We rent pallet equipment to warehouses, and customers now ask for driverless stackers for a season at a time.
Units come back knocked and dirty, and go out again within days.

1. Supply a driverless, battery-driven straddle stacker, 120 a year.
2. It carries 1,200 kg with the load centre 600 mm from the fork face, and raises the forks to at least 4,100 mm.
3. It passes doors 3,400 mm high. In rooms equally low, it raises the forks to 1,600 mm without the truck itself reaching the ceiling.
4. It takes pallets of 1,200 x 800 and 1,219 x 1,016 mm from the floor by their short side. Our spare forks hang to ISO 2328, class 2A.
5. It parks in a bay 2,700 mm long and 1,550 mm wide. Our tail lifts take 2,000 kg.
6. It travels laden at 1.5 m/s on the level and lifts laden at 0.1 m/s or faster. The motors are rated at 5.9 kW or less in total.
7. Laden, with the forks low, it drives over dock ramps of 4 % and holds on them.
8. It runs at 24 V through an eight-hour shift, with top-up charges. Our docks give 100 A through two floor contacts, 60 mm apart between centres. The battery changes without a crane.
9. It meets ISO 3691-4 among people on foot.
10. It works indoors, from 5 to 40 °C, in dust and on mopped floors.
11. Knocks to the lowest 200 mm must not stop it. One mechanic with hand tools replaces a broken cover. A dead truck can be towed, or lifted by crane.
12. We aim to pay no more than 65,000 euros each.

# The design

**What the load does to the truck**

The load centre lies 1,425 mm behind the drive axle, on a wheelbase of 1,460, so 98 % of the payload stands on the legs. With about 640 kg of the truck's own weight, that is 905 kg, or 8.9 kN, a leg when the castors lift for a moment at the foot of a ramp. An emergency stop at full height gives about 11 kN, and I size the legs for 12. At the carriage, 1,200 kg acts 765 mm from the mast rollers: 9.0 kN m.

I plan on 1,550 kg with battery. Adding up the groups gives nearer 1,770, so I use that for loads and braking: 2,970 kg laden.

**Height: two stages or three**

A two-stage mast is cheaper. With the overlaps that its rollers need, rails of 3,220 would reach 4,100 mm, and the navigation laser on top would stand at 3,470. That fails the door. Three stages with rails of 2,775 close at 3,025.

One centre ram lifts the carriage first, by 1,800 mm. The backrest then tops out at 3,070. Two side rams extend the stages by another 2,800, so the forks' underside reaches 4,610.

**Lifting with one pump**

Chains double both strokes. The free lift needs about 28 kN on a 63 mm piston, or 90 bar. The main lift needs about 33 kN on two 40 mm plungers, or about 130 bar. The lower pressure moves first, so no sequence valve is needed. The rams are rated at 43.6 and 37.7 kN. At 11 l/min the free ram rises at 59 mm/s, and the forks at 118.

Each main chain carries about 8 kN against 49 kN breaking load. The carriage rollers stand 625 apart, so 9.0 / 0.625 / 2 gives 7.2 kN each, against a rating of 45.

**One wheel that drives and steers**

Two driven wheels would need a second motor, gearbox and controller, and the price rules them out. One 260 mm wheel stands under a slewing bearing, with a castor on each side behind it.

The 2.5 kW motor gives 8 N m x 26.9 x 0.94 = 200 N m at the wheel, and 480 at peak. Rolling on the level takes about 76 N m, with a drag of 2 % of the weight. A 4 % ramp takes about 230, above the continuous rating but well under the peak. At 3,000 rpm the truck does 1.52 m/s.

Steering at standstill scrubs the tyre with roughly 5.9 kN x 0.7 x 25 mm, or 100 N m. The 400 W servo gives 1.27 x 300 x 0.75 = 286, which I rate at 280.

A rigidly mounted wheel would hang free over a crest. Two springs of 38 N/mm, pressed in by 60, push it down with 4.6 kN, and it can drop 25 mm. The gear case is sand-cast iron on one core, because its neck flares from the axle housing into the upper gear chamber. The joint faces and bearing seats are then machined.

**Legs low enough to straddle**

One 102 mm wheel is rated at 800 kg, less than the 905 it could have to carry. Each leg therefore has two, in a rocker that shares the load. The leg is S355 box section, 100 x 80 x 8. At the end of the floor plate, 12 kN x 730 mm gives about 160 N/mm², under half of yield. Fatigue of the weld there, on the leg's tension side, is still to be worked out.

The shoes stand 1,070 apart and the rocker pins' ends 1,059, which leaves the wider pallet 21 mm a side.

**A frame for 120 a year**

Pressings and large castings can't repay their tools here. The chassis is laser-cut plate, mostly S355 of 10 to 20 mm, bent where that saves a weld, then welded and powder-coated. The mast is calibrated profile, whose 96 mm track needs no machining. After welding, each frame is straightened to a gauge roller, and the tracks stay bare.

The skirt is 8 mm steel up to 260 mm. Above it, a vacuum-formed ABS housing needs one cheap tool and 3 degrees of draft.

**Battery across the truck**

Lithium would be lighter, but twelve lead-acid cells cost less: 24 V x 345 Ah = 8.3 kWh. They sit crosswise between drive unit and mast, and their tray rolls out sideways on three rollers. Lead-acid cells give off gas, so the doors and hatch are slotted, and a sealed bulkhead keeps the gas from the electrics.

**Seeing people**

A scanner looks through a slot in the skirt. One under each side guard scans at 177 mm, below the top of the standard's 200 mm test piece. A foam edge fills the nose corners that they can't see. With the forks above 400 mm the truck creeps at 0.3 m/s.

**Cables that move**

The motor cables hang in a free arch over the steering axis, between a clamp on the bulkhead and one on the motor, so steering bends cable and not lugs. The hose and cables to the moving stages follow the chains over sheaves. The hose groove has a radius of 57 mm, and the hose allows 50.

**Putting it together, and apart**

The frames are welded and coated first. The drive unit is built on the bench, lowered in and bolted to its posts. The mast is nested, reeved and bolted on with M16 and M12. Panel, pack, sensors, battery, forks and covers follow.

To change the housing, a mechanic takes off the hood top with its six screws, unplugs the lamp's lead and undoes four side screws. Tow eyes, crane eyes and the brake's release screws recover a dead truck.

**Check against the brief**

1. Driverless straddle stacker: met. Output of 120 a year is what the processes are chosen for.
2. Height: met, 4,610 mm. Load: to be tested, for stability and mast sway at full height. I estimate that an emergency stop tips with 6.9 kN m against 8.9 that hold the truck down. That is at 1,770 kg. At 1,550 about 2 of the 8.9 are lost, which leaves no margin, so a truck that light needs ballast at the nose.
3. Doors and low rooms: met, 3,025 closed and 3,070 with the forks at 1,810.
4. Pallets and forks: met in size, with only 21 mm a side at the pins, so how truly it docks is to be tested. The truck's own forks have a photocell in the tip, which a plain spare fork lacks.
5. Bay: met, 2,375 x 1,390. Mass: 1,550 to 1,770 kg by estimate, under the tail lifts' 2,000, to be weighed.
6. Speeds: lifting is met by calculation, 0.118 m/s. Travel is met on a new tyre, 1.52 m/s, but missed on one worn by 5, 1.46: the motor must then turn at 3,080 rpm, which its maker has to confirm. Motors: met, 2.5 + 3 + 0.4 = 5.9 kW.
7. Ramps: the motor's peak covers a short climb, the brake's 2.2 kN exceeds the 1.2 needed, and the crest is met: the wheel must drop 21 mm on a worn tyre, and has 25. The climb needs a grip of 0.30, and 0.37 at the crest, which a wet floor may not give. If it doesn't, the springs must press harder, and the stability sum be redone. The foot is missed in part: the wheel must rise nearly 16 mm but has 10, so the castors lift about 4 mm for a moment. Skirt and foam edge end 40 mm up, since at 30 and 32 they would clear the ramp by only about 1 once the drive tyre has worn by 5. That leaves the floor plate's front edge lowest, at 33: it clears the ramp by about 10, and by about 5 on the worn tyre. Stability and clearance there are to be tested. To keep the castors down, the guides must let the wheel rise 20 mm: 390 x 4 % = 15.6, and 4 more once the castors have worn by 3. Two things stand in the way. The gear case's lid would rise to 358, and the right guide ends at 356. The floor plate would touch the ramp, for which it needs 720 x 4 % + 5 = 34 on such castors. Slewing ring, guides and the floor's nose have to be worked out together, with the castors of point 9.
8. 24 V and dock contacts: met, 60 mm apart and for 100 A. Shift length and battery change: to be tested.
9. ISO 3691-4: missed in part at the castors, the rest to be tested. In a nose-first emergency stop each castor takes about 7.4 kN of its rated 7.8, a thin margin, and a stop with the wheel turned loads one beyond its half. That load has to be worked out, and a stronger castor chosen for it. The present ones swivel only about 5 mm clear of the outriggers' steel, so larger ones need the outriggers redrawn.
10. Heat and dust: to be tested. On a wet floor the drive wheel, with 5.9 kN on it, may slide before the brake's full force is used. I set the scanners' fields by the laden stop on a mopped floor, level or down a 4 % ramp, whichever is longer. It is still to be measured, and may lengthen them.
11. Knocks: missed in part. Steel of 8 mm or more shields most of the low zone. The side scanners' windows hang between 142 and 202 mm, only about 60 mm inside the outriggers' edge. So a steel kerb on each leg's deck rises to 160 beside and behind them, and the guard comes down to 192, which leaves the beam a slot of 32 mm, like the skirt's. The charging contacts are only 17 mm above the floor, so their plastic base slopes down to 18 all round them. The foam edge is exposed. A hard knock by something thin enough to enter a scanner's slot, or any touch on the edge, stops the truck. To the buyer: may the edge, which protects people, stop the truck at a touch? And may a thin, hard knock in a scanner's slot? Cover change: to be timed. Towing and lifting points: provided.
12. Price: not costed, which has to be done before release. The single drive wheel, lead-acid cells, bought hydraulics, laser-cut frame and vacuum-formed covers serve it.

**Still to do; the model that follows has none of this yet**

1. Before release: work out and draw the wheel's rise of point 7 and the castors of point 9, work out the fatigue of the legs' welds, have the motor's 3,080 rpm confirmed, weigh the truck and ballast it if it needs that, cost it, and measure the wet stops, level and downhill, and the wet climb.
2. Meanwhile: get the buyer's answer on the edge and the slots.

design.py (build123d, millimetres) builds the pieces and their assembly, and ends with product, the parts list, where each made piece names the folder of its shop programs. Part 1 of 6:

FILE: design.py
"""Driverless straddle stacker: 1200 kg at 600 mm, three-stage mast with full free lift, one steered drive wheel.

x runs to the right, y from the nose toward the forks, z up from the floor.
"""
import math
from functools import cache

from build123d import *


# ---- Housing, hood top and skirt
BODY_HALF, BODY_BACK = 461, 548  # half width at the open back
BOW_ANGLE, BOW_R, CORNER_R, DRAFT = 14, 1200, 100, 3
HOUSING_LOW, HOUSING_TOP, HOUSING_WALL = 255, 1088, 4
BROW_Y, BROW_R, SHOULDER_R = 140, 300, 35
HOOD_Y, HOOD_W, HOOD_D, HOOD_R = 345, 680, 340, 110  # the dome at its foot
HOOD_H, HOOD_LEAN, HOOD_EDGE_R, HOOD_RIM, HOOD_WALL = 50, 35, 60, 22, 3
HOOD_SCREWS = [(x, side * (HOOD_D + HOOD_RIM) / 2) for x in (-200, 0, 200) for side in (-1, 1)]
HOOD_WASHER_T, COVER_WASHER_T, COVER_HOLE = 1.2, 1.6, 8.5  # wide holes let housing and skirt be set
HATCH_W, HATCH_D, HATCH_R = 560, 260, 60  # service opening under the hood top
SKIRT_LOW, SKIRT_TOP, SKIRT_T, SKIRT_GAP = 40, 260, 8, 2
SKIRT_BOLT_X, SKIRT_BOLT_Z = 170, (104, 238)
SLOT_W, SLOT_LOW, SLOT_TOP = 290, 88, 120
EDGE_T, EDGE_LOW, EDGE_TOP, EDGE_R = 15, 40, 74, 10  # safety edge round the skirt's foot
EDGE_FRONT, EDGE_CORNER_R = -70, 60  # its front runs straight across the bowed nose
EDGE_LEAD_Z = 62
BEZEL_W, BEZEL_LOW, BEZEL_TOP, BEZEL_T, BEZEL_SCREW = 316, 82, 140, 2, (145, 131)
LUG_T, LUG_W, LUG_FOOT, LUG_LEG, LUG_HOLE = 6, 50, 45, 55, 35  # hold housing and skirt at the back
HOUSING_LUG_Z, SKIRT_LUG_Z = (380, 900), 190
AIR_HOLE, AIR_PITCH, HOOD_VENTS, HOOD_VENT_UP = 8, 11, 9, 14  # in the left flank and the back of the hood top

# ---- Chassis weldment; behind the housing
FLOOR_T, FLOOR_TOP, FLOOR_END = 12, 45, 1060
WALL_T, WALL_HALF, WALL_TOP = 10, 455, 1075
BULKHEAD_Y, REAR_WALL_Y = 550, 790  # front faces
BAY_L = REAR_WALL_Y - BULKHEAD_Y - WALL_T
BAY_Y = REAR_WALL_Y - BAY_L / 2
BAY_PLATE_H, DOOR_LOW, DOOR_T, DOOR_SCREW_Y, DOOR_SCREW_Z = 150, 165, 2, 80, (180, 945)
DOOR_VENTS, VENT_W, VENT_PITCH = ((370, 13), (860, 5)), 8, 18  # height and number of slots; 330 cm2 let air in, 400 with the hatch's let it out
BAY_HATCH_X, BAY_HATCH_W, BAY_HATCH_D, BAY_HATCH_LAP = -60, 420, 170, 10
BAY_STRIP_L, BAY_STRIP_T, BAY_STRIP_H, BAY_STRIP_Z, BAY_STRIP_LEAD = 860, 8, 40, 490, 60
SHACKLE_HOLE, TOW_EYE, CRANE_EYE_Y = 40, (880, 600), 890
WELL_W, WELL_L, WELL_Y = 400, 450, 305  # opening for the drive unit
POST_T, POST_D, POST_NOSE, POST_STEP, POST_TAP = 20, 70, 30, 205, 52
CHEEK_X, CHEEK_FRONT, CHEEK_TOP = 245, 290, 600
MAST_CHEEK_KNEE, MAST_CHEEK_TOP, MAST_CHEEK_HEAD, LEG_DECK_W = 375, 870, 50, 170  # they take the mast's moment into the legs
GROMMET_HOLE, GROMMET_BORE, DUCT_X, LID_STOP_X, LOW_WAY, SIDE_WAY, HIGH_WAY = 44, 36, 230, 310, 100, 165, 1040
SEALS = {  # in the bulkhead: the middle in x and z; from there, the place of each cable, and its diameter
    "Power seal": ((-350, HIGH_WAY), {"cells +": (9, 0, 13), "cells -": (-9, 0, 13), "left stops": (0, -13, 5)}),
    "Signal seal": ((DUCT_X, HIGH_WAY), {"mast": (-9, 6, 9), "display": (13, -6, 6), "laser": (0, -1, 7), "aerial 1": (6, 11, 5), "aerial 2": (13, 4, 5),
                                         "right stops": (-11, -8, 5), "pendant": (6, -14, 5), "key": (-3, -14, 4)}),
    "Hose seal": ((-310, LOW_WAY), {"hose": (0, 0, 15)}),
    "Charging seal": ((-380, LOW_WAY), {"charge +": (0, -11, 9), "charge -": (0, 11, 9), "left": (12, 0, 6), "height": (-12, 0, 5)}),
    "Scanner seal": ((330, LOW_WAY), {"right": (0, 0, 6)})}
REAR_WAYS = [(DUCT_X, HIGH_WAY), (0, LOW_WAY), (-400, SIDE_WAY), (400, SIDE_WAY), (-LID_STOP_X, HIGH_WAY), (LID_STOP_X, HIGH_WAY)]

# ---- Outriggers
SPAN_HALF, OUTRIGGER_Y, OUTRIGGER_TOP, APRON_LOW, APRON_T, APRON_R = 655, 600, 135, 50, 8, 12
GUSSET_FOOT, GUSSET_HEAD, GUSSET_TOP = 624, 577, 222
GUSSET_SLIT_X, GUSSET_SLIT = 490, 20  # the side scanner looks ahead through it
CASTOR_X, CASTOR_Y, CASTOR_D, CASTOR_W, CASTOR_TRAIL = 570, 700, 80, 90, 20
CASTOR_H, CASTOR_PLATE_T = OUTRIGGER_TOP - WALL_T, 6
CASTOR_HOLES = [(x, y) for x in (-62, 62) for y in (-40, 40)]
# Legs, rockers and load wheels
LEG_W, LEG_H, LEG_WALL, LEG_R, LEG_END = 100, 80, 8, 16, 1660
SHOE_T, SHOE_LOW, SHOE_BACK, SHOE_NOSE = 10, 24, 230, 140  # from the rocker pin
LEG_X, LOAD_AXLE_Y = SPAN_HALF - SHOE_T - LEG_W / 2, 1790
LOAD_WHEEL_D, LOAD_WHEEL_W, TANDEM, ROCK = 102, 70, 68, 4
ROCKER_T, ROCKER_H, SHIM_T, AXLE_D, AXLE_END_D, ROCKER_BUSH_D = 12, 52, 2, 20, 18, 23
B6204 = (20, 47, 14)  # bore, outside, width

# ---- Pointed guards; x from the mast's cheeks
GUARD_T, GUARD_W, GUARD_TOP, GUARD_LOW, GUARD_FLANGE = 5, 130, 320, 192, 45
GUARD_KNEE, GUARD_TIP, GUARD_SLOPE, GUARD_FOOT, GUARD_BROW_X, GUARD_BROW_H = 159, 240, 40, 180, 165, 40
KERB_T, KERB_H, KERB_X, KERB_Y = 8, 25, 620, (860, 1048)  # on the legs' decks, below the side scanners' beams
GUARD_SCREWS = [(y, GUARD_TOP + 28) for y in (-35, 35)]
GUARD_SCANNER_X, SCANNER_SPACER, SCAN_PLANE = 90, 38, 100  # the beam lies so far under a scanner's base
SIDE_SCAN_Z = GUARD_TOP - GUARD_T - SCANNER_SPACER - SCAN_PLANE  # under the 200 mm test piece of ISO 3691-4

# ---- Mast
MAST_HALF, STAGE_STEP, MAST_Y = 440, 60, 990
RAIL_D, RAIL_W, RAIL_T, RAIL_L = 120, 50, 12, 2775  # depth and length
TRACK, TRACK_OVER, ROLLER_PLAY = RAIL_D - 2 * RAIL_T, 0.3, 0.5  # calibrated mast profile: its track is 96 +0.3/0, and stays bare
RAIL_FRONT, RAIL_BACK = MAST_Y - RAIL_D / 2, MAST_Y + RAIL_D / 2
MIDDLE_X, INNER_X, CARRIAGE_X = (MAST_HALF - k * STAGE_STEP for k in (1, 2, 3))  # outer faces
FOOT_T, FOOT_GAP = 20, 5
OUTER_Z, MIDDLE_Z, INNER_Z = (FLOOR_TOP + FOOT_T + k * (FOOT_T + FOOT_GAP) for k in range(3))  # lower ends of the rails
TIE_T, TIE_H, TIE_R, TIE_Y, TIE_END = 12, 115, 20, REAR_WALL_Y + WALL_T, 1000
LOW_TIE_Z, MID_TIE_Z, TOP_TIE_Z = 1140, 2025, 2725
MOUNT_TIE_Z, MOUNT_BOLT_X = 880, (-386, -130, 130, 386)
FOOT_BOLTS, FOOT_WASHER_T = [(x, 825) for x in (-250, -120, 120, 250)], 2.5
DUCT_W, DUCT_D, DUCT_T, DUCT_LOW, DUCT_TOP, DUCT_EXIT, DUCT_TAB = 50, 24, 2, 1110, 2660, 1960, 30
DUCT_SCREW_Z, BLANKING_BOLT = 2270, (360, 50)
BOSS_D, BOSS_H, SIDE_BOSS_Z, FRONT_BOSS_X, FRONT_BOSS_Z = 14, 10, (1400, 1690, 2330), 430, (2480, 2515)
ROLLER_D, ROLLER_STUB_D, ROLLER_UP, ROLLER_SPAN, CARRIAGE_SPAN = TRACK - ROLLER_PLAY, 60, 60, 1000, 625
ROLLER_STOP_Z, ROLLER_STOP_W, ROLLER_STOP_T, ROLLER_STOP_H, ROLLER_STOP_BOLTS = 2550, 80, 25, 50, 40  # up each rail
# Rams, sheaves and chains
MAIN_STROKE, FREE_STROKE = 1400, 900  # at the rams; the forks rise twice as far
FREE_OUT = 100
OVERTRAVEL = ROLLER_STOP_Z - ROLLER_UP - CARRIAGE_SPAN - 2 * FREE_STROKE - ROLLER_D / 2  # from the end of a stroke to the roller stops, in all three stages
SIDE_RAM_X, SIDE_RAM_Y, SIDE_RAM = 350, 900, (55, 45, 40)  # barrel, bore, plunger
CENTRE_RAM_Y, CENTRE_RAM, CENTRE_BARREL_TOP, BLEED_Z = 975, (75, 63, 50), 1755, 1570
GLAND_L, PISTON_L, SPIGOT_L, SIDE_PORT_Z, CENTRE_PORT_Z = 50, 40, 20, 115, 735
CHAIN_R, CHAIN_D, CHAIN_X = 65, 16, 65  # pitch radius of the sheaves
HOSE_D, HOSE_R = 15, 58  # thermoplastic mast hose SAE 100R18, DN8, 210 bar; it may bend to an inside radius of 50
SHEAVE_D, SHEAVE_W, SHEAVE_GROOVE, HOSE_SHEAVE_W = 2 * CHAIN_R + CHAIN_D, 28, 22, 22
CHAIN_GUARD_UP, CHAIN_GUARD_T = SHEAVE_D / 2 + 3, 4  # above a sheave's pin
PIN_D, PIN_HEAD_T, SHEAVE_BUSH_D, SHEAVE_BUSH_L = 25, 4, 28, 25
CROSSHEAD_W, CROSSHEAD_D, CROSSHEAD_H, CROSSHEAD_PIN, WIRE_PEG = 100, 50, 75, 43, (-24, 14)
CROSSHEAD_Z = CENTRE_BARREL_TOP + 2 + FREE_OUT
CROSSHEAD_GUARD_SCREWS = [(0, -14), (0, 14)]
CABLE_SHEAVE_X = -(CHAIN_X + SHEAVE_W / 2 + 1 + HOSE_SHEAVE_W / 2)
# Sheave forks on the middle stage
YOKE_W, YOKE_LEG, YOKE_BASE, YOKE_PIN, YOKE_FRONT = 50, 15, 40, 122, 70
YOKE_H, YOKE_LEG_Y = YOKE_PIN + CHAIN_GUARD_UP, (SHEAVE_W + YOKE_LEG) / 2 + 1
HOSE_Y = SIDE_RAM_Y - SHEAVE_W / 2 - 2 - YOKE_LEG - HOSE_SHEAVE_W / 2
HEAD_BAR_H, INNER_TIE_Z, INNER_TIE_Y, INNER_TIE_HALF = 80, 1298, 880, 310
ANCHOR_D, ANCHOR_H, LONG_ANCHOR_D, LONG_ANCHOR_H = 32, 45, 40, 155
ANCHOR_STUD, ANCHOR_UP = 70, 28  # two nuts set each chain's length
ANCHOR_SLOT_W, ANCHOR_SLOT_H, ANCHOR_PIN_D, ANCHOR_PIN_DOWN = 18, 28, 12, 15  # for the chain's eye link
KEEPER_T, KEEPER_HALF, KEEPER_BACK, KEEPER_SCREWS = 10, 35, 22, [(-20, -55), (20, -55)]  # round each side ram
GRIP_HOLE, LEAD_HOLE, CABLE_WAY_X = 30, 14, -108  # a hose's G3/8 end passes the grip's hole
CLIP_X, CLIP_Z, CLIP_REACH, CLIP_D = (-270, -140, -10), 24, 16, 15  # behind the middle tie

# ---- Fork carriage to ISO 2328 class 2A: 407 over the bars, lip 16 by 13 with a flank of 20 degrees, 76 above the forks' underside
BAR_L, BAR_SPAN, BAR_H, BAR_T, BAR_UP = 800, 407, 100, 20, 76
LIP_T, LIP_H, LIP_FLANK, NOTCH_W, NOTCH_PITCH = 16, 13, 20, 16, 70
BACKING_T, BACKING_H, SIDE_PLATE_T, SIDE_PLATE_Y = 25, 80, 20, 945
FORK_W, FORK_T, FORK_L, FORK_FACE_Y = 100, 40, 1150, 1155
FORK_X = 3 * NOTCH_PITCH  # set for pallets to EN 13698-1
HOOK_T, LOCK_PIN_D, LOCK_PIN_Y, TIP_SENSOR_W, TIP_SENSOR_L = 35, 15.5, -FORK_T - LIP_T / 2 - 0.25, 16, 50
FORK_Z = 10 + 2 * FREE_OUT  # underside
BAR_LOW = FORK_Z + BAR_UP
BAR_TOP = BAR_LOW + BAR_SPAN
BACKING_Y = FORK_FACE_Y - FORK_T - BAR_T - BACKING_T
BACKING_SET = 28  # back from each lip: the forks' hooks pass 10 clear of the 6 mm fillet, and the far seam has a land of 8
BACKING_Z = (BAR_LOW + BACKING_SET + BACKING_H / 2, BAR_TOP - BACKING_SET - BACKING_H / 2)
CARRIAGE_ROLLER_Z = INNER_Z + ROLLER_UP + 2 * FREE_OUT
ANCHOR_PLATE_Y, ANCHOR_PLATE_TOP, ANCHOR_Y = 1020, BAR_LOW + BACKING_SET + BACKING_H, CENTRE_RAM_Y + CHAIN_R
PHOTOCELL_X, PHOTOCELL_D, PHOTOCELL_H, PHOTOCELL_WAY_Y = 45, 20, 59, 1052  # under the lower bar, 5 to 35 above the blades
PHOTOCELL_AHEAD = 5  # of that bar's middle, clear of its fillet
SWITCH_X, MAIN_SWITCH_X, SENSOR_SCREWS = 120, 230, 44  # slack-chain switches on the carriage and on the inner foot
SWITCH_W, SWITCH_D, SWITCH_H, SWITCH_PIVOT, SWITCH_LEVER, SWITCH_LEVER_T, SWITCH_ROLLER_D = 26, 22, 64, 56, 90, 3, 18
SENSOR_BOX_X, SENSOR_BOX_D, SENSOR_BOX_H, SENSOR_BOX_SCREWS = -195, 36, 40, 62
BACKREST_T, BACKREST_R, BACKREST_LOW, BACKREST_TOP, BACKREST_PITCH, BACKREST_SLOT = 6, 8, 760, 1470, 80, 40
BACKREST_FOOT = BACKING_Z[0] - 30
BACKREST_SHIM_T = 2  # the backrest goes over the bars with so much room a side; shims then fill what bending and coat have left of it
BACKREST_HALF = BAR_L / 2 + BACKREST_SHIM_T + BACKREST_T
TRAVEL_HEIGHT = 400  # with the forks higher, the backrest has left the height switch, and the truck only creeps
HEIGHT_SWITCH_Y, HEIGHT_SWITCH_Z = 1085, BACKREST_FOOT + TRAVEL_HEIGHT - FORK_Z
HEIGHT_SWITCH_W, HEIGHT_SWITCH_H, HEIGHT_SWITCH_T, HEIGHT_SWITCH_HOLES = 40, 60, 22, [(0, -20), (0, 20)]

# ---- Drive unit; x along the wheel shaft from the steering axis
DRIVE_Y, WHEEL_D, WHEEL_W, STEER = 330, 260, 100, 90
DROOP, BOUNCE = 25, 10  # the wheel keeps the floor over a crest of 5 %, with 5 worn off its tread
AXLE_Z = WHEEL_D / 2
MODULE, PINION_TEETH, WHEEL_TEETH, BACKLASH = 2, 21, 84, 0.15
BEVEL_TEETH, CROWN_TEETH, CROWN_R, CROWN_INNER_R = 7, 47, 82, 56
SHAFT_X = MODULE * (PINION_TEETH + WHEEL_TEETH) / 2  # the upright shaft
STEER_MODULE, STEER_TEETH, RING_TEETH = 3, 17, 102
STEER_R = STEER_MODULE * (STEER_TEETH + RING_TEETH) / 2
# Taper roller bearings: bore, outside, width, cone, cup, corner, roller, rollers, their lean, the cones' apex, from there to a roller
T30208 = (40, 80, 19.75, 18, 16, 1.5, 9.4, 17, 11.992, -131.026, 144.387)
T30207 = (35, 72, 18.25, 17, 15, 1.5, 8.7, 17, 11.931, -117.359, 129.395)
T30205 = (25, 52, 16.25, 15, 13, 1, 6.3, 16, 11.921, -82.886, 93.196)
RACEWAY_ANGLE = 13.856
SNOUT_X, CUP_X, COVER_X, SEAL = 8, 22, 150, (40, 62, 7)
DRUM_R, DRUM_BORE_R, COVER_R, SPIGOT_R, SPIGOT_H, COVER_T, COVER_BOLT_R, PLUG_R = 96, 85, 105, 87, 10, 12, 96, 66
CROWN_X, CROWN_END, CROWN_BORE = 95, 138, 45
HUB_X, HUB_FACE, HUB_END, HUB_BORE, HUB_D, HUB_PILOT, HUB_T = -44, -20, 3, 35, 130, 70, 16
WHEEL_BOLT_R, WHEEL_DISC_T, SHAFT_START, SHAFT_END = 50, 15, -77, 156
LOWER_CUP_Z, GEAR_Z, GEAR_HUB_D, GEAR_HUB_H, GEAR_FACE, GEAR_BORE, PINION_BORE = 224, 285, 40, 30, 24, 30, 20
CHAMBER_LOW, CHAMBER_FLOOR, CASE_TOP, CHAMBER_R, CHAMBER_SMALL_R, CHAMBER_WALL, CAST_DRAFT = 268, 279, 318, 108, 55, 18, 2
NECK = [(170, SHAFT_X, 44, 78), (239, SHAFT_X, 44, 70), (272, 130, 75, 98)]  # ovals: height, middle, half axes; it flares out to the chamber's wall
FUNNEL = [(247, SHAFT_X, 35, 36), (284, 127, 60, 76)]  # inside it
LID_T, NOSE_D, LID_SINK = 20, 70, 8.5
DOWEL_SLOT_L, DOWEL_SLOT_W, DOWEL_SLOT_H = 10, 8.04, 17  # 8 E8 wide; the second dowel of each pair has 1 of room toward the first and away from it
RING_Z, RING_FOOT, RING_FACE, RING_H, RING_HUB_R, RING_BORE, RING_SPIGOT = CASE_TOP + LID_T, 21, 22, 47, 104, 148, 6
SLEW_BORE, SLEW_D, SLEW_H, SLEW_INNER_R, SLEW_OUTER_R = 160, 295, 35, 92, 135
SLEW_Z = RING_Z + RING_H
SLEW_TOP = SLEW_Z + SLEW_H
FLANGE_SEAT, FLANGE_SEAT_D, FLANGE_T, FLANGE_R, FLANGE_BORE = 3, SLEW_D + 0.15, 20, 157, 230
FLANGE_Z = SLEW_TOP - FLANGE_SEAT
FLANGE_TOP = FLANGE_Z + FLANGE_T
MOTOR_D, MOTOR_FLANGE_T, MOTOR_TOP, BRAKE_H, BRAKE_BOLT_R, ENCODER_D, ENCODER_H = 160, 12, 680, 64, 66, 58, 36
GEARMOTOR_D, GEARMOTOR_PILOT, GEARMOTOR_BOLT_R, GEARMOTOR_H = 80, 50, 33, 250
PEG_R, PEG_ANGLE, PEG_D, PEG_L = 180, 133, 24, 92  # the lid meets them 3 degrees past the steering range
GUIDE_X, GUIDE_D, GUIDE_BUSH_D, GUIDE_BUSH_L = 195, 40, 44, 40
SLEEVE_D, SLEEVE_L, SLEEVE_UNDER, SLEEVE_BORE, COLLAR_D, COLLAR_T = 56, 280, 6, 42, 84, 8
SHELF_T, SHELF_W, SHELF_NOSE, SHELF_BACK, SHELF_BOLTS, SHELF_HOLE = 25, 70, 45, 55, 46, 14.5
SHELF_Z = (FLANGE_Z - SLEEVE_UNDER - DROOP - SHELF_T, FLANGE_Z - SLEEVE_UNDER + SLEEVE_L + BOUNCE)
GUIDE_L, GUIDE_END_D, GUIDE_TAIL, GUIDE_WASHER_T = SHELF_Z[1] - SHELF_Z[0] - SHELF_T, 25, 90, 3
GUIDE_POST_Y, GUIDE_RIB_W, GUIDE_RIB_Z = DRIVE_Y + SHELF_BACK, 70, (405, CHEEK_TOP - WALL_T)
SPRING_WIRE, SPRING_COILS, SPRING_PRESS = 12, 15, 60  # 38 N/mm; with its own weight the wheel bears 5.9 kN, and 4.0 at full droop
SPRING_L = SHELF_Z[1] - FLANGE_TOP - COLLAR_T
PRESS, SLIP, BREAK = 0.04, 0.04, 0.8  # interference, clearance and lead-in chamfer of turned fits
RING_PRESS, GROUND_PRESS, CUP_PRESS, HUB_PRESS = 0.01, 0.025, 0.02, 0.05  # k5, n6, N7 and s6
LEAD_IN, LEAD_IN_ANGLE = 2.5, 20  # of the bores that take O-rings and the shaft seal: each mouth is 1.8 wider
GEAR_SHIM_T = 1  # packs behind the cups set end play and backlash
AXLE_SEAT, LOWER_SEAT, UPPER_SEAT = (size[1] - CUP_PRESS for size in (T30208, T30207, T30205))

# ---- Battery: twelve cells 3 PzS 345 to EN 60254
CELL_W, CELL_T, CELL_H, CELLS, POLE_Y, POLE_H = 198, 65, 545, 12, 60, 12
TRAY_Z, TRAY_T, TRAY_H, TRAY_END_T, TRAY_END_H = 200, 4, 570, 6, 630
TRAY_L, TRAY_W = CELLS * CELL_T + 2, CELL_W + 2 + 2 * TRAY_T
BED_ROLLER_D, BED_ROLLER_X, STOP_T, STOP_W, STOP_TOP, STOP_BOLT = 50, (-290, 0, 290), 8, 120, 250, (40, 152)
BED_SHIM_T = 3  # the rollers go in with so much room; shims then fill what welding and coat have left of it
BED_AXLE_L = BAY_L - BED_SHIM_T
LINK_T, LUG_BARREL_Y, LUG_BARREL_H = 8, -28, 45
PLUG, PLUG_L, PLUG_W, PLUG_T = (-200, 890), 130, 56, 34  # the mated pair, on the rear wall above the cells
PLUG_NOSE, PLUG_SCREWS = 30, [(-35, -38), (-35, 38)]

# ---- Electrics and hydraulics
BLUE_LAMP, BLUE_TILT = (-340, 2200), 25
WORK_LAMP_X, LIGHT_BAR_X, LIGHT_BAR_L = (-220, -85), 195, 280
DISPLAY, DISPLAY_W, DISPLAY_H, BRACKET_T = (350, 1390), 160, 110, 5
SCANNER_W, SCANNER_H, SCANNER_Y = 110, 135, 56
SCANNER_HOLES = [(x, y) for x in (-40, 40) for y in (-40, 40)]
VESA_75 = [(x, y) for x in (-37.5, 37.5) for y in (-37.5, 37.5)]
LASER_Y, LASER_Z, ANTENNA_X, KEY_X, PENDANT_X = 730, 2850, 110, 190, 385
MAST_STOP_X, MAST_STOP_Y, MAST_STOP_Z = 430, 903, 1055
LASER_HOLES = [(x, y) for x in (-35, 35) for y in (-35, 35)]
PACK, PACK_HOLES = (-345, 320), [(x, y) for x in (-55, 55) for y in (-165, 165)]
PRESSURE_PORT, PRESSURE_SENSOR_H = (-45, 68), 55
CONTACTS, CONTACT_HOLES, CONTACT_LEADS = (-150, BAY_Y), [(-70, 0), (70, 0)], [(-30, 0), (30, 0)]
CONTACT_BOSS_D, CONTACT_BOSS_H, CONTACT_STUD, CONTACT_NUT_H, CONTACT_LUG_T, CONTACT_LUG_L = 30, 22, 46, 6.8, 2.5, 38
TEE_Y, TEE_HOLES = 845, [(-22, -15), (22, -15)]
JUNCTION_X, MAIN_ENCODER_X, MAIN_ENCODER_W, MAIN_ENCODER_SCREWS, FREE_WIRE_Y = 60, -150, 76, 96, INNER_TIE_Y + 41
FREE_ENCODER_D, FREE_ENCODER_H, FREE_NOZZLE_H, ROUND_SOCKET_H = 48, 76, FOOT_T + 4, 12
STAGE_BOX, STAGE_BOX_H, STAGE_BOX_SCREWS = (-190, 904), 24, 90
STAGE_SOCKETS = {"mast": (-23, 10, 12), "encoder": (0, 10, 12), "carriage": (23, 10, 12), "left": (-12, -12, 8), "right": (12, -12, 8)}  # M12 and M8 to IEC 61076-2
PANEL_T, PANEL_HALF, PANEL_LOW, PANEL_TOP = 10, 400, 630, 1010
PANEL_Y = BULKHEAD_Y - PANEL_T
PANEL_SCREWS = [(-385, 645), (385, 645), (-385, 825), (0, 825), (385, 825)]
UNITS = {  # on the panel: middle in x and z, width, height, depth
    "Minus bar": (-350, 920, 56, 130, 34), "Main fuse": (-280, 920, 44, 130, 40), "Contactor": (-210, 920, 64, 130, 70),
    "Traction controller": (-65, 920, 190, 150, 70), "Computer": (265, 920, 240, 150, 60), "Beeper": (85, 860, 50, 64, 30),
    "Pump controller": (-290, 730, 150, 150, 70), "Steering controller": (-130, 730, 130, 130, 45),
    "Converter": (20, 730, 110, 130, 40), "Safety controller": (150, 730, 120, 130, 70), "Charge contactor": (-310, 520, 50, 110, 50)}
UNIT_EAR_T, SOCKET_H, FUSE_W, FUSE_STUD = 4, 8, 20, 12
PORTS = {  # studs and keyed sockets on each unit's front
    "Minus bar": {"cells -": (-14, 13), "charge -": (-14, -13), "-": (14, -13), "pump -": (-14, -38), "small -": (14, -38)},
    "Main fuse": {"in": (0, 38), "out": (0, 12), "charge": (-8, -20), "converter": (8, -38)},
    "Charge contactor": {"in": (0, 28), "out": (-10, -25), "coil": (14, 0)},
    "Contactor": {"in": (20, 38), "drive": (-15, 15), "pump": (-15, -15), "steering": (17, -8), "coil": (10, -38), "mirror contact": (-15, -38)},
    "Traction controller": {"+": (-70, 25), "-": (-70, -25), "U": (3, -42), "V": (25, -42), "W": (47, -42), "encoder": (69, -10), "CAN in": (70, 42), "CAN out": (-40, -45),
                            "key": (-30, 0), "torque off": (40, 10), "speed": (10, 25)},
    "Computer": {"24 V": (-95, -20), "CAN": (-95, 42), "display": (45, 45), "laser": (-45, 45), "aerial 1": (-15, 45), "aerial 2": (15, 45), "safety": (-55, -45)},
    "Beeper": {"in": (0, 0)},
    "Pump controller": {"+": (50, 45), "-": (-30, 45), "M+": (-60, -20), "M-": (-30, -20), "CAN in": (55, 10), "CAN out": (55, -25), "charge": (22, -45),
                        "key": (15, 25), "enable": (5, -5), "pressure": (-8, -45)},
    "Steering controller": {"+": (-40, 35), "-": (-45, 5), "motor": (-10, -5), "encoder": (20, -5), "CAN in": (-45, -35), "CAN out": (45, 35), "loop -": (48, 8),
                            "key": (5, 30), "safety": (45, -32)},
    "Converter": {"in +": (-35, 35), "in -": (-35, 10), "computer": (0, 35), "safety": (30, -10), "board": (30, 20), "key": (30, -37), "keyed +": (-20, -20)},
    "Safety controller": {"contactor": (-46, 36), "mirror contact": (-23, 36), "computer": (0, 36), "left stops": (23, 36), "right stops": (46, 36),
                          "torque off": (-46, 12), "speed": (-23, 12), "brake": (0, 12), "pendant": (46, 12),
                          "24 V": (-46, -12), "pump": (-23, -12), "edge": (23, -12), "board": (46, -12),
                          "steering": (-46, -36), "left": (-23, -36), "front": (0, -36), "height": (23, -36), "right": (46, -36)}}
LOOP = {"brake": (-44, 7), "U": (-22, 10), "V": (0, 10), "W": (22, 10), "encoder": (44, 6)}  # cables to the drive unit: place in their clamps, diameter
LOOP_X, LOOP_Y, LOOP_Z, LOOP_TOP, MOTOR_STUD_R, MOTOR_CLAMP_Z = -40, 425, 985, 1060, MOTOR_D / 2 + 14, 802
CLAMP_L, CLAMP_T, CLAMP_H, CLAMP_SCREWS, CLAMP_GRIP = 140, 15, 20, 120, 0.5
LOOP_FOOT_Z, LOOP_FOOT_SCREWS, TERMINAL_Z, TERMINAL_SCREWS, BRAKE_LEAD_Z = 1046, 80, MOTOR_TOP - 40, 36, 45
FAN_OUT, FAN_Z, FAN_GAP = 70, 995, 2  # from the bulkhead, the floor and the housing's left flank
FAN_W, FAN_T, FAN_HOLES = 80, 25, [(x, y) for x in (-35.75, 35.75) for y in (-35.75, 35.75)]
BOARD, BOARD_W, BOARD_H, BOARD_R, BOARD_T, STANDOFF_H = (295, 730), 140, 90, 3, 1.6, 10
BOARD_HOLES = [(x, y) for x in (-65, 0, 65) for y in (-40, 40)]
BOARD_PLUGS = {"24 V": (-48, 30), "CAN": (-20, 30), "mast": (20, 30), "red lamp": (48, 30), "enable": (-48, -30), "valve": (-20, -30), "fan": (20, -30), "beeper": (48, -30)}

X, Y, Z = Vector(1, 0, 0), Vector(0, 1, 0), Vector(0, 0, 1)
SIDES = (-1, 1)
ON_Z = (Align.CENTER, Align.CENTER, Align.MIN)
CLEAR = {3: 3.4, 4: 4.5, 5: 5.5, 6: 6.6, 8: 9, 10: 11, 12: 13.5, 16: 17.5}  # ISO 273, medium
PITCH = {3: 0.5, 4: 0.7, 5: 0.8, 6: 1, 8: 1.25, 10: 1.5, 12: 1.75, 16: 2, 20: 2.5}
DEBURR = 0.3  # cut edges that a hand meets are broken so far, on both faces of the sheet
CIRCLIP = {12: (11.5, 1), 20: (19, 1.2), 25: (23.9, 1.2)}  # DIN 471: groove diameter and thickness


# ---------------------------------------------------------------- drawing aids

def sin(angle):
    return math.sin(math.radians(angle))


def cos(angle):
    return math.cos(math.radians(angle))


def tan(angle):
    return math.tan(math.radians(angle))


def polar(r, angle, x=0):
    return x + r * cos(angle), r * sin(angle)


def circle_of(r, count, start=0):
    return [polar(r, start + 360 * k / count) for k in range(count)]


def mirrored(points):
    """The right half of an outline, then the left."""
    return [*points, *[(-x, y) for x, y in reversed(points) if x]]


def facing(at, way, x_dir=None):
    """A place whose z points along way."""
    return Plane(origin=at, z_dir=way, x_dir=x_dir or (Y if abs(Vector(way).X) > 0.7 else X - Vector(way) * Vector(way).X)).location


def outline(points, radii=0):
    """A polygon with one corner radius, or one for each corner."""
    radii = radii if isinstance(radii, list) else [radii] * len(points)
    with BuildSketch() as shape:
        Polygon(*points, align=None)
        for point, r in zip(points, radii):
            if r:
                fillet(shape.vertices().sort_by_distance((*point, 0))[0], r)
    return shape.sketch


def beside(points, gap):
    """The line that runs gap to the left of an open polyline."""
    ways = [(Vector(b) - Vector(a)).normalized() for a, b in zip(points, points[1:])]
    lefts = [Z.cross(way) for way in (ways[0], *ways, ways[-1])]
    moved = [Vector(p) + (a + b) * (gap / (1 + a.dot(b))) for p, a, b in zip(points, lefts, lefts[1:])]
    return [(p.X, p.Y) for p in moved]


def bent(points, t, radii):
    """Section of sheet t thick that lies to the left of the points, bent to these inside radii."""
    radii = radii if isinstance(radii, list) else [radii] * (len(points) - 2)
    left = [(Vector(b) - Vector(a)).cross(Vector(c) - Vector(b)).Z > 0 for a, b, c in zip(points, points[1:], points[2:])]
    near = [0, *[r + t * turn for r, turn in zip(radii, left)], 0]
    far = [0, *[r + t * (not turn) for r, turn in zip(radii, left)], 0]
    return outline([*points, *beside(points, t)[::-1]], near + far[::-1])


def break_edges(sheet, t, size, sunk=Vector()):
    """Chamfers the outline and the cut-outs on both faces of a sheet t thick; screw holes only on a face that looks along sunk. Size 0 leaves it as cut."""
    if size:
        skins = [face for face in sheet.faces() if 2 * face.area > t * sum(edge.length for edge in face.edges())]
        rims = [edge for face in skins for wire in face.wires() if wire.length > math.pi * CLEAR[16] + 1 or face.normal_at().dot(sunk) > 0.99 for edge in wire.edges()]
        chamfer([edge for edge in rims if rims.count(edge) == 1], size)


def holes(d, points):
    with Locations(*points):
        Circle(d / 2, mode=Mode.SUBTRACT)


def drill(d, depth, places, point=False):
    """Holes that enter at these places, against their z; a blind one ends in the drill's point."""
    with Locations(*places):
        Cylinder(d / 2, depth, align=(Align.CENTER, Align.CENTER, Align.MAX), mode=Mode.SUBTRACT)
        if point:
            with Locations(Location((0, 0, -depth), (180, 0, 0))):
                Cone(d / 2, 0, d / 2 / tan(59), align=ON_Z, mode=Mode.SUBTRACT)


def tap(d, depth, places):
    """Blind threads, with the core hole three pitches deeper."""
    drill(d, depth, places)
    drill(round(d - PITCH[d], 1), depth + 3 * PITCH[d], places, point=True)


def block(x0, x1, y0, y1, z0, z1, mode=Mode.ADD):
    with Locations((x0, y0, z0)):
        Box(x1 - x0, y1 - y0, z1 - z0, align=Align.MIN, mode=mode)


def disc(d, z0, z1, at=(0, 0), mode=Mode.ADD):
    with Locations((*at, z0)):
        Cylinder(d / 2, z1 - z0, align=ON_Z, mode=mode)


def stepped(z, *steps, lead=BREAK):
    """(r, z) along a shaft that starts at z, from steps (diameter, end); its ends and rising shoulders have a lead-in."""
    points, sizes = [], [0, *[d for d, _ in steps], 0]
    for before, (d, end), after in zip(sizes, steps, sizes[2:]):
        first, last = (lead * (d - other > 2 * lead + 1) for other in (before, after))
        points += [(d / 2 - first, z), (d / 2, z + first)][not first:] + [(d / 2, end - last), (d / 2 - last, end)][:2 if last else 1]
        z = end
    return points


def turn(outside, bore=0, lead=BREAK):
    """Revolves the outside about z, round a bore that has a lead-in at both mouths."""
    z0, z1, r = outside[0][1], outside[-1][1], bore / 2
    inside = [(r + lead, z1), (r, z1 - lead), (r, z0 + lead), (r + lead, z0)] if bore and lead else [(r, z1), (r, z0)]
    revolve(Plane.XZ * outline(outside + inside), Axis.Z)


def groove(d, z0, z1):
    revolve(Plane.XZ * outline([(d / 2, z0), (d, z0), (d, z1), (d / 2, z1)]), Axis.Z, mode=Mode.SUBTRACT)


KEY = {20: (6, 6, 3.5), 25: (8, 7, 4), 30: (8, 7, 4), 35: (10, 8, 5), 45: (14, 9, 5.5)}  # DIN 6885 by shaft: width, height, depth in the shaft


def keyway_top(d):
    return d / 2 + KEY[d][1] - KEY[d][2] + 0.3


def hub_keyway(d, z0, z1, both=False):
    block(-keyway_top(d) * both, keyway_top(d), -KEY[d][0] / 2, KEY[d][0] / 2, z0, z1, Mode.SUBTRACT)


def key_seat(d, z, side=1):
    return facing((side * (d / 2 - KEY[d][2]), 0, z), side * X, Z)


def shaft_keyway(d, z, length, side=1):
    with BuildSketch(key_seat(d, z, side)) as seat:
        SlotOverall(length, KEY[d][0])
    extrude(seat.sketch, KEY[d][1], mode=Mode.SUBTRACT)


def teeth(module, count):
    """Involute teeth of 20 degrees, the first on +x."""
    pitch = module * count / 2
    base, root, tip = pitch * cos(20), pitch - 1.25 * module, pitch + module

    def half(r):
        involute = lambda a: math.degrees(math.tan(a) - a)
        return 90 / count - math.degrees(BACKLASH / 2 / pitch) + involute(math.radians(20)) - involute(math.acos(min(base / r, 1)))

    low = max(base, root)
    flank, edges = (low, (2 * low + tip) / 3, tip), []
    for k in range(count):
        at = lambda r, side, k=k: polar(r, 360 * k / count + side * half(r))
        for side in SIDES:
            edges.append(Edge.make_three_point_arc(*[at(r, side) for r in flank]))
            if low > root:
                edges.append(Edge.make_line(at(root, side), at(low, side)))
        edges.append(Edge.make_three_point_arc(at(tip, -1), at(tip, 0), at(tip, 1)))
        edges.append(Edge.make_three_point_arc(at(root, 1), at(root, 0, k + 0.5), at(root, -1, k + 1)))
    return Face(Wire(edges))


# ---------------------------------------------------------------- covers

def plan_line(inset, back=BODY_BACK):
    """Corners of the body's plan, from the left rear round the nose to the right rear."""
    apex = BOW_R - BOW_R / cos(BOW_ANGLE)
    x = (BODY_HALF - (BODY_BACK - apex) * tan(DRAFT)) / (1 - tan(BOW_ANGLE) * tan(DRAFT))
    right = [(x, apex + x * tan(BOW_ANGLE)), (BODY_HALF + (back + 50 - BODY_BACK) * tan(DRAFT), back + 50)]
    points = beside([*[(-a, b) for a, b in right[::-1]], (0, apex), *right], inset)
    rear = points[-1][0] - (points[-1][1] - back) * tan(DRAFT)
    return [(-rear, back), *points[1:-1], (rear, back)]


def plan_radii(inset):
    return [CORNER_R - inset, BOW_R - inset, CORNER_R - inset]


def on_bow(x, z, inset):
    """A place on the bowed front, looking out."""
    angle = math.degrees(math.asin(x / (BOW_R - inset)))
    return facing((x, BOW_R - (BOW_R - inset) * cos(angle), z), (sin(angle), -cos(angle), 0))


def on_flank(side, z, inset, ahead=LUG_HOLE):
    """A place on the body's side, so far ahead of the bulkhead, looking out."""
    y = BULKHEAD_Y - ahead
    return facing((side * (BODY_HALF - inset / cos(DRAFT) - (BODY_BACK - y) * tan(DRAFT)), y, z), (side * cos(DRAFT), -sin(DRAFT), 0), -side * Z)


HOOD_SEAT = Location((0, HOOD_Y, HOUSING_TOP - (BODY_BACK - HOOD_Y) * tan(DRAFT)), (DRAFT, 0, 0))
HOOD_SCREW_AT = [HOOD_SEAT * Pos(x, y) for x, y in HOOD_SCREWS]
HOUSING_SCREW_AT = [on_flank(side, z, HOUSING_WALL) * Pos(0, 0, HOUSING_WALL) for side in SIDES for z in HOUSING_LUG_Z]
SKIRT_OUT = -SKIRT_GAP - SKIRT_T
SKIRT_BOLT_AT = [on_bow(side * SKIRT_BOLT_X, z, SKIRT_OUT) for side in SIDES for z in SKIRT_BOLT_Z]
SKIRT_SCREW_AT = [on_flank(side, SKIRT_LUG_Z, -SKIRT_GAP) * Pos(0, 0, SKIRT_T) for side in SIDES]
EDGE_LEAD_AT = on_flank(1, EDGE_LEAD_Z, SKIRT_OUT)
BEZEL_SCREW_AT = [on_bow(side * BEZEL_SCREW[0], BEZEL_SCREW[1], SKIRT_OUT - BEZEL_T) for side in SIDES]


@cache
def housing_body(inset, low, back):
    """The housing's form, inset from its outside: bowed front, falling brow and round shoulders."""
    def top(y):
        return HOUSING_TOP - inset / cos(DRAFT) + (y - BODY_BACK) * tan(DRAFT)

    centre = (BROW_Y + BROW_R * sin(DRAFT), HOUSING_TOP + (BROW_Y - BODY_BACK) * tan(DRAFT) - BROW_R * cos(DRAFT))
    with BuildPart() as body:
        extrude(Plane.XY.offset(low) * outline(plan_line(inset, back), [0, *plan_radii(inset), 0]), HOUSING_TOP, dir=Z)
        with BuildSketch(Plane.YZ):
            with BuildLine():
                brow = CenterArc(centre, BROW_R - inset, 90 + DRAFT, 60)
                Polyline(brow @ 1, ((brow @ 1).X, 0), (back + 10, 0), (back + 10, top(back + 10)), brow @ 0)
            make_face()
        extrude(amount=2 * BODY_HALF, both=True, mode=Mode.INTERSECT)
        roof = [face.edges() for face in body.faces() if face.normal_at().Z > 0.5]
        fillet([e for edges in roof for e in edges if sum(e in other for other in roof) == 1 and e.center().Y < back - 1], SHOULDER_R - inset)
    return body.part


def make_housing():
    with BuildPart() as housing:
        add(housing_body(0, HOUSING_LOW, BODY_BACK))
        add(housing_body(HOUSING_WALL, HOUSING_LOW - 10, BODY_BACK + 10), mode=Mode.SUBTRACT)
        with BuildSketch(HOOD_SEAT):
            RectangleRounded(HATCH_W, HATCH_D, HATCH_R)
        extrude(amount=2 * HOUSING_WALL, both=True, mode=Mode.SUBTRACT)
        drill(CLEAR[5], HOUSING_WALL, HOOD_SCREW_AT)
        drill(COVER_HOLE, HOUSING_WALL, HOUSING_SCREW_AT)
        grille = [(0, 0), *[hole for ring in (1, 2, 3) for hole in circle_of(ring * AIR_PITCH, 6 * ring)]]  # the fan's outlet
        drill(AIR_HOLE, HOUSING_WALL, [on_flank(-1, FAN_Z, 0, FAN_OUT) * Pos(x, y) for x, y in grille])
    return housing.part


@cache
def hood_body(inset, rim):
    """The hood top's form, inset from its outside: a dome with leaning flanks on a flat rim."""
    rim_top, height, lean = HOOD_WALL - inset, HOOD_H - HOOD_WALL, tan(HOOD_LEAN)
    with BuildPart() as body:
        for z, less in ((rim_top, 0), (rim_top + height, height * lean)):
            less += inset * (1 / cos(HOOD_LEAN) - lean)
            with BuildSketch(Plane.XY.offset(z)):
                RectangleRounded(HOOD_W - 2 * less, HOOD_D - 2 * less, HOOD_R - less)
        loft(ruled=True)
        fillet(body.edges().group_by(Axis.Z)[-1], HOOD_EDGE_R - inset)
        with BuildSketch(Plane.XY.offset(rim_top)):
            RectangleRounded(HOOD_W + 2 * rim, HOOD_D + 2 * rim, HOOD_R + rim)
        extrude(amount=-20)
        fillet(body.faces().filter_by(Plane.XY).sort_by(Axis.Z)[1].inner_wires()[0].edges(), 4 + inset)
    return body.part


def make_hood_top():
    with BuildPart() as hood:
        add(hood_body(0, HOOD_RIM))
        add(hood_body(HOOD_WALL, 2 * HOOD_RIM), mode=Mode.SUBTRACT)
        drill(CLEAR[5], HOOD_WALL, [Pos(x, y, HOOD_WALL) for x, y in HOOD_SCREWS])
        drill(22.5, HOOD_WALL, [Pos(0, 0, HOOD_H)])  # red lamp
        back = facing((0, HOOD_D / 2 - HOOD_VENT_UP * sin(HOOD_LEAN), HOOD_WALL + HOOD_VENT_UP * cos(HOOD_LEAN)), (0, cos(HOOD_LEAN), sin(HOOD_LEAN)))
        drill(AIR_HOLE, HOOD_WALL, [back * Pos((2 * k + 1 - HOOD_VENTS) * AIR_PITCH, 0) for k in range(HOOD_VENTS)])  # they air the dome when the fan stands
    return hood.part


def bow_wedge(width, low, top):
    """What lies between two radii of the bow, width apart at the skirt's face."""
    half = 2 * BOW_R * math.tan(math.asin(width / 2 / (BOW_R - SKIRT_OUT)))
    with BuildPart() as wedge:
        extrude(Plane.XY.offset(low) * outline([(0, BOW_R), (-half, -BOW_R), (half, -BOW_R)]), top - low, dir=Z)
    return wedge.part


def make_skirt(deburr=DEBURR):
    with BuildPart() as skirt:
        extrude(Plane.XY.offset(SKIRT_LOW) * bent(plan_line(SKIRT_OUT), SKIRT_T, plan_radii(-SKIRT_GAP)), SKIRT_TOP - SKIRT_LOW, dir=Z)
        add(bow_wedge(SLOT_W, SLOT_LOW, SLOT_TOP), mode=Mode.SUBTRACT)
        drill(CLEAR[10], 2 * SKIRT_T, [at * Pos(0, 0, 1) for at in SKIRT_BOLT_AT])
        drill(COVER_HOLE, SKIRT_T, [*SKIRT_SCREW_AT, EDGE_LEAD_AT])
        drill(6, 2 * SKIRT_T, BEZEL_SCREW_AT)
        break_edges(skirt, SKIRT_T, deburr)
    return skirt.part


def make_slot_bezel(deburr=DEBURR):
    with BuildPart() as bezel:
        with BuildSketch(Plane.XY.offset(BEZEL_LOW)):
            with Locations((0, BOW_R)):
                Circle(BOW_R - SKIRT_OUT + BEZEL_T)
                Circle(BOW_R - SKIRT_OUT, mode=Mode.SUBTRACT)
        extrude(amount=BEZEL_TOP - BEZEL_LOW)
        add(bow_wedge(BEZEL_W, BEZEL_LOW, BEZEL_TOP), mode=Mode.INTERSECT)
        add(bow_wedge(SLOT_W, SLOT_LOW, SLOT_TOP), mode=Mode.SUBTRACT)
        drill(CLEAR[6], 3 * BEZEL_T, [at * Pos(0, 0, 1) for at in BEZEL_SCREW_AT])
        break_edges(bezel, BEZEL_T, deburr)
    return bezel.part


def make_guard():
    """Roof, pointed nose, two cheeks and a brow over a side scanner; x runs out from the chassis, on which both cheeks bear."""
    t, half, tip_z = GUARD_T, GUARD_W / 2, GUARD_TOP - (GUARD_TIP - GUARD_KNEE) * tan(GUARD_SLOPE)
    start, knee, under = 3 * t, GUARD_KNEE - 2 * t, GUARD_TOP - 2 * t - 2
    with BuildPart() as hood:
        section = bent([(half, GUARD_LOW), (half, GUARD_TOP), (-half, GUARD_TOP), (-half, GUARD_LOW)], t, t)
        extrude(Plane.YZ * section, GUARD_TIP, dir=X)
        cheek = [(0, GUARD_LOW), (GUARD_FOOT, GUARD_LOW), (GUARD_TIP, tip_z - 4),
                 (GUARD_KNEE + 8, under), (knee, under), (knee, GUARD_TOP), (start, GUARD_TOP), (start, under), (0, under)]
        extrude(Plane.XZ * outline(cheek, [3, 6, 3, 0, 0, 0, 0, 0, 0]), GUARD_W, both=True, mode=Mode.INTERSECT)
        roof = bent([(GUARD_TIP, tip_z), (GUARD_KNEE, GUARD_TOP), (t, GUARD_TOP), (t, GUARD_TOP + GUARD_FLANGE)], t, t)
        extrude(Plane.XZ * roof, half - 2 * t - 2, both=True)
        block(GUARD_BROW_X, GUARD_BROW_X + t, 1 - half, half - 1, GUARD_LOW, GUARD_LOW + GUARD_BROW_H)  # brow, welded between the cheeks
        drill(CLEAR[8], t, [facing((t, y, z), X) for y, z in GUARD_SCREWS])
        drill(CLEAR[5], t, [Pos(GUARD_SCANNER_X + x, y, GUARD_TOP) for x, y in SCANNER_HOLES])
    return hood.part


def make_battery_door(deburr=DEBURR):
    """x along the truck from the middle of the bay, y up."""
    with BuildPart() as door:
        with BuildSketch():
            narrow, wide, step = BAY_L / 2 - 2, BAY_L / 2 + WALL_T, GUSSET_TOP + 2
            add(outline(mirrored([(narrow, DOOR_LOW), (narrow, step), (wide, step), (wide, WALL_TOP - 40)]), 3))
            for z, count in DOOR_VENTS:
                with Locations((0, z)), GridLocations(1, VENT_PITCH, 1, count):
                    SlotOverall(160, VENT_W, mode=Mode.SUBTRACT)
            holes(CLEAR[6], [(side * DOOR_SCREW_Y, z) for side in SIDES for z in DOOR_SCREW_Z])
        extrude(amount=DOOR_T)
        break_edges(door, DOOR_T, deburr)
    return door.part

def make_battery_lid(deburr=DEBURR):
    half, low, top = WALL_HALF + DOOR_T, WALL_TOP - 38, WALL_TOP + 2 * DOOR_T
    with BuildPart() as lid:
        section = bent([(half, low), (half, top), (-half, top), (-half, low)], DOOR_T, DOOR_T)
        extrude(Plane.XZ * section, BAY_L / 2 + WALL_T, both=True)
        drill(CLEAR[6], DOOR_T, [facing((side * half, y, WALL_TOP - 22), side * X) for side in SIDES for y in (-DOOR_SCREW_Y, DOOR_SCREW_Y)])
        drill(22.3, DOOR_T, [Pos(x, 0, top) for x in (-LID_STOP_X, KEY_X, LID_STOP_X, PENDANT_X)])
        with BuildSketch(Plane((BAY_HATCH_X, 0, top))):
            RectangleRounded(BAY_HATCH_W, BAY_HATCH_D, 2)
        extrude(amount=-DOOR_T, mode=Mode.SUBTRACT)
        block(KEY_X - 1.6, KEY_X + 1.6, 0, 12.95, top - DOOR_T, top, Mode.SUBTRACT)  # keeps the key switch from turning
        break_edges(lid, DOOR_T, deburr)
    return lid.part


def make_battery_hatch(deburr=DEBURR):
    """Vents the top of the bay, and lifts off by hand over the battery plug and the filler caps; its ends lie on z = 0."""
    t, half, end = DOOR_T, BAY_HATCH_D / 2 - 1, BAY_HATCH_W / 2
    with BuildPart() as hatch:
        extrude(Plane.YZ * bent([(half, -22), (half, t), (-half, t), (-half, -22)], t, t), end - 3, both=True)
        with BuildSketch():
            RectangleRounded(2 * (end + BAY_HATCH_LAP), 2 * (half - 3 * t), 5)
        extrude(amount=t)
        with BuildSketch():
            SlotOverall(110, 32, rotation=90)  # for the hand
            with Locations((-115, 0), (115, 0)), GridLocations(2 * VENT_W, 1, 11, 1):
                SlotOverall(140, VENT_W, rotation=90)
        extrude(amount=t, mode=Mode.SUBTRACT)
        break_edges(hatch, t, deburr)
    return hatch.part


# ---------------------------------------------------------------- chassis

def shifted(points, by):
    return [(x + by[0], y + by[1]) for x, y in points]


def make_floor_plate(deburr=DEBURR):
    with BuildPart() as floor:
        with BuildSketch():
            add(outline(plan_line(0), [0, *plan_radii(0), 0]))
            rear = [(WALL_HALF, BODY_BACK), (WALL_HALF, REAR_WALL_Y), (SPAN_HALF, REAR_WALL_Y), (SPAN_HALF, FLOOR_END)]
            add(outline(mirrored(rear), [0, 0, 0, 10, 10, 0, 0, 0]))
            with Locations((0, WELL_Y)):
                SlotOverall(WELL_L, WELL_W, rotation=90, mode=Mode.SUBTRACT)
            holes(12, FOOT_BOLTS)
            holes(8, shifted(PACK_HOLES, PACK) + shifted(CONTACT_HOLES, CONTACTS))
            holes(CONTACT_BOSS_D + 2, shifted(CONTACT_LEADS, CONTACTS))
            holes(44, [(side * SIDE_RAM_X, SIDE_RAM_Y) for side in SIDES])  # room for the rams' bolts
        extrude(amount=FLOOR_T)
        break_edges(floor, FLOOR_T, deburr, sunk=-Z)
    return floor.part


BED_HOLES = [(x, TRAY_Z - BED_ROLLER_D / 2) for x in BED_ROLLER_X]
MOUNT_HOLES = [(x, MOUNT_TIE_Z + TIE_H / 2) for x in MOUNT_BOLT_X]


def make_bulkhead():
    """Welded tight to the floor, it keeps the battery's gas from the electrics: each hole is filled by a seal or a sealed screw."""
    with BuildPart() as wall:
        with BuildSketch():
            add(outline(mirrored([(WALL_HALF, FLOOR_TOP), (WALL_HALF, WALL_TOP)])))
            holes(GROMMET_HOLE, [middle for middle, _ in SEALS.values()])
            holes(CLEAR[10], BED_HOLES)
            holes(8, PANEL_SCREWS + pair(LOOP_X, LOOP_FOOT_Z, LOOP_FOOT_SCREWS))
        extrude(amount=WALL_T)
    return wall.part


def make_rear_wall(deburr=DEBURR):
    """Its ears close the outriggers and rise above them as gussets."""
    right = [(SPAN_HALF, FLOOR_TOP), (SPAN_HALF, OUTRIGGER_TOP), (GUSSET_FOOT, OUTRIGGER_TOP), (GUSSET_HEAD, GUSSET_TOP), (WALL_HALF, GUSSET_TOP), (WALL_HALF, WALL_TOP)]
    radii = [0, 0, 0, 25, 0, 0]
    with BuildPart() as wall:
        with BuildSketch():
            add(outline(mirrored(right), radii + radii[::-1]))
            with Locations(*mirrored([((GUSSET_SLIT_X + SPAN_HALF) / 2, SIDE_SCAN_Z)])):
                SlotOverall(SPAN_HALF - GUSSET_SLIT_X, GUSSET_SLIT, mode=Mode.SUBTRACT)
            holes(GROMMET_HOLE, REAR_WAYS)
            holes(CLEAR[10], BED_HOLES)
            holes(CLEAR[16], MOUNT_HOLES)
            holes(6, shifted(PLUG_SCREWS, PLUG))
        extrude(amount=WALL_T)
        break_edges(wall, WALL_T, deburr)
    return wall.part


def make_mast_cheek(deburr=DEBURR):
    """Beside the fixed mast, from the floor up to its mount: x along the truck, y up."""
    side = [(TIE_Y, FLOOR_TOP), (FLOOR_END, FLOOR_TOP), (FLOOR_END, MAST_CHEEK_KNEE), (TIE_Y + MAST_CHEEK_HEAD, MAST_CHEEK_TOP), (TIE_Y, MAST_CHEEK_TOP)]
    with BuildPart() as cheek:
        with BuildSketch():
            add(outline(side, [0, 0, 30, 20, 0]))
            holes(GROMMET_HOLE, [(TEE_Y, SIDE_WAY)])
            holes(SHACKLE_HOLE, [TOW_EYE])
            holes(8, shifted(GUARD_SCREWS, (MAST_Y, 0)))
        extrude(amount=WALL_T / 2, both=True)
        break_edges(cheek, WALL_T, deburr)
    return cheek.part


def make_leg_deck():
    """From a mast cheek onto the leg; with floor and rear wall it makes a box."""
    with BuildPart() as deck:
        Box(LEG_DECK_W, FLOOR_END - TIE_Y - WALL_T, WALL_T, align=(Align.CENTER, Align.MIN, Align.MIN))
    return deck.part


def make_scanner_kerb():
    """Stands on a leg's deck, beside and behind a side scanner's window."""
    with BuildPart() as kerb:
        section = bent([(KERB_X, KERB_Y[0]), (KERB_X, KERB_Y[1]), (WALL_HALF + 25, KERB_Y[1])], KERB_T, APRON_R)
        extrude(section, KERB_H / 2, both=True)
    return kerb.part


def bay_plate(low, tapped, clear=()):
    with BuildPart() as plate:
        with BuildSketch():
            with Locations((0, low + BAY_PLATE_H / 2)):
                Rectangle(BAY_L, BAY_PLATE_H)
            holes(6, [(side * DOOR_SCREW_Y, z) for side in SIDES for z in tapped])
            if clear:
                holes(CLEAR[8], clear)
        extrude(amount=WALL_T)
    return plate.part


def make_sill():
    return bay_plate(FLOOR_TOP, DOOR_SCREW_Z[:1], mirrored([STOP_BOLT]))


def make_top_rail():
    return bay_plate(WALL_TOP - BAY_PLATE_H, (DOOR_SCREW_Z[1], WALL_TOP - 22))


def make_drive_cheek():
    with BuildPart() as cheek:
        with BuildSketch():
            add(outline([(CHEEK_FRONT, FLOOR_TOP), (BULKHEAD_Y, FLOOR_TOP), (BULKHEAD_Y, CHEEK_TOP), (CHEEK_FRONT, CHEEK_TOP)], [0, 0, 0, 6]))
            with Locations(((CHEEK_FRONT + BULKHEAD_Y) / 2, 210)):
                SlotOverall(200, 130, rotation=90, mode=Mode.SUBTRACT)
        extrude(amount=WALL_T)
    return cheek.part


def make_guide_post():
    """Welded to a drive cheek on a jig that holds both posts in one plane."""
    inner, low, top = GUIDE_X - SHELF_W / 2, SHELF_Z[0] - 5, SHELF_Z[1] + SHELF_T + 5
    with BuildPart() as post:
        with BuildSketch():
            add(outline([(inner, low), (CHEEK_X, low), (CHEEK_X, top), (inner, top)], [6, 0, 6, 6]))
            holes(12, [hole for z in SHELF_Z for hole in pair(GUIDE_X, z + SHELF_T / 2, SHELF_BOLTS)])
        extrude(amount=POST_T / 2, both=True)
    return post.part


def make_guide_rib():
    """Ties a guide post back to the bulkhead."""
    with BuildPart() as rib:
        Box(GUIDE_RIB_W, BULKHEAD_Y - GUIDE_POST_Y - POST_T, WALL_T, align=(Align.CENTER, Align.MAX, Align.MIN))
    return rib.part


def make_bay_strip():
    """On each wall of the bay, it leaves the battery 3 of play; its back lies on y = 0, and its ends lead the tray in."""
    half = BAY_STRIP_L / 2
    with BuildPart() as strip:
        extrude(outline(mirrored([(half, 0), (half - BAY_STRIP_T * tan(BAY_STRIP_LEAD), BAY_STRIP_T)])), BAY_STRIP_H / 2, both=True)
    return strip.part


def make_nose_post():
    """Stands edge-on behind the skirt: x runs in from the skirt, y up."""
    with BuildPart() as post:
        top = HOUSING_LOW - 0.2  # the housing's lower edge settles on it
        side = [(0, FLOOR_TOP), (POST_D, FLOOR_TOP), (POST_D, POST_STEP), (POST_NOSE, POST_STEP), (POST_NOSE, top), (0, top)]
        extrude(outline(side), POST_T / 2, both=True)
        tap(10, 20, [facing((0, z, 0), -X) for z in SKIRT_BOLT_Z[:1]])
        drill(10, POST_NOSE, [facing((0, SKIRT_BOLT_Z[1], 0), -X)])
        tap(8, 18, [facing((POST_TAP, POST_STEP, 0), Y)])
    return post.part


POST_AT = [Pos(0, 0, -SKIRT_BOLT_Z[0]) * at * Pos(0, 0, -SKIRT_T - 0.05) * Rot(0, 90, 0) for at in SKIRT_BOLT_AT[::2]]
SCANNER_SHELF_HOLES = [tuple((at * Pos(POST_TAP, 0, 0)).position)[:2] for at in POST_AT]


def make_scanner_shelf():
    with BuildPart() as shelf:
        with BuildSketch():
            right = [(SCANNER_W / 2, SCANNER_Y - 52), (180, SCANNER_Y - 6), (180, SCANNER_Y + 28), (SCANNER_W / 2, SCANNER_Y + 52)]
            add(outline(mirrored(right), 6))
            holes(CLEAR[8], SCANNER_SHELF_HOLES)
            holes(CLEAR[5], shifted(SCANNER_HOLES, (0, SCANNER_Y)))
        extrude(amount=BRACKET_T)
    return shelf.part


def make_cover_lug():
    """Angle on the bulkhead whose leg leans with the body's side; its origin is the tapped hole's mouth, z looks out."""
    heel = LUG_HOLE / cos(DRAFT)
    with BuildPart() as lug:
        section = bent([(heel - LUG_FOOT * sin(DRAFT), -LUG_FOOT * cos(DRAFT)), (heel, 0), (heel - LUG_LEG, 0)], LUG_T, LUG_T)
        extrude(Plane.YZ * section, LUG_W / 2, both=True)
        drill(6, LUG_T, [Pos()])
    return lug.part


def make_castor_deck():
    """Its origin is over the castor."""
    x0, x1, y0, y1 = WALL_HALF - CASTOR_X, SPAN_HALF - CASTOR_X, OUTRIGGER_Y - CASTOR_Y, REAR_WALL_Y - CASTOR_Y
    with BuildPart() as deck:
        with BuildSketch():
            add(outline([(x0, y0), (x1, y0), (x1, y1), (x0, y1)], [0, APRON_R + APRON_T, 0, 0]))
            holes(10, CASTOR_HOLES)
        extrude(amount=WALL_T / 2, both=True)
    return deck.part
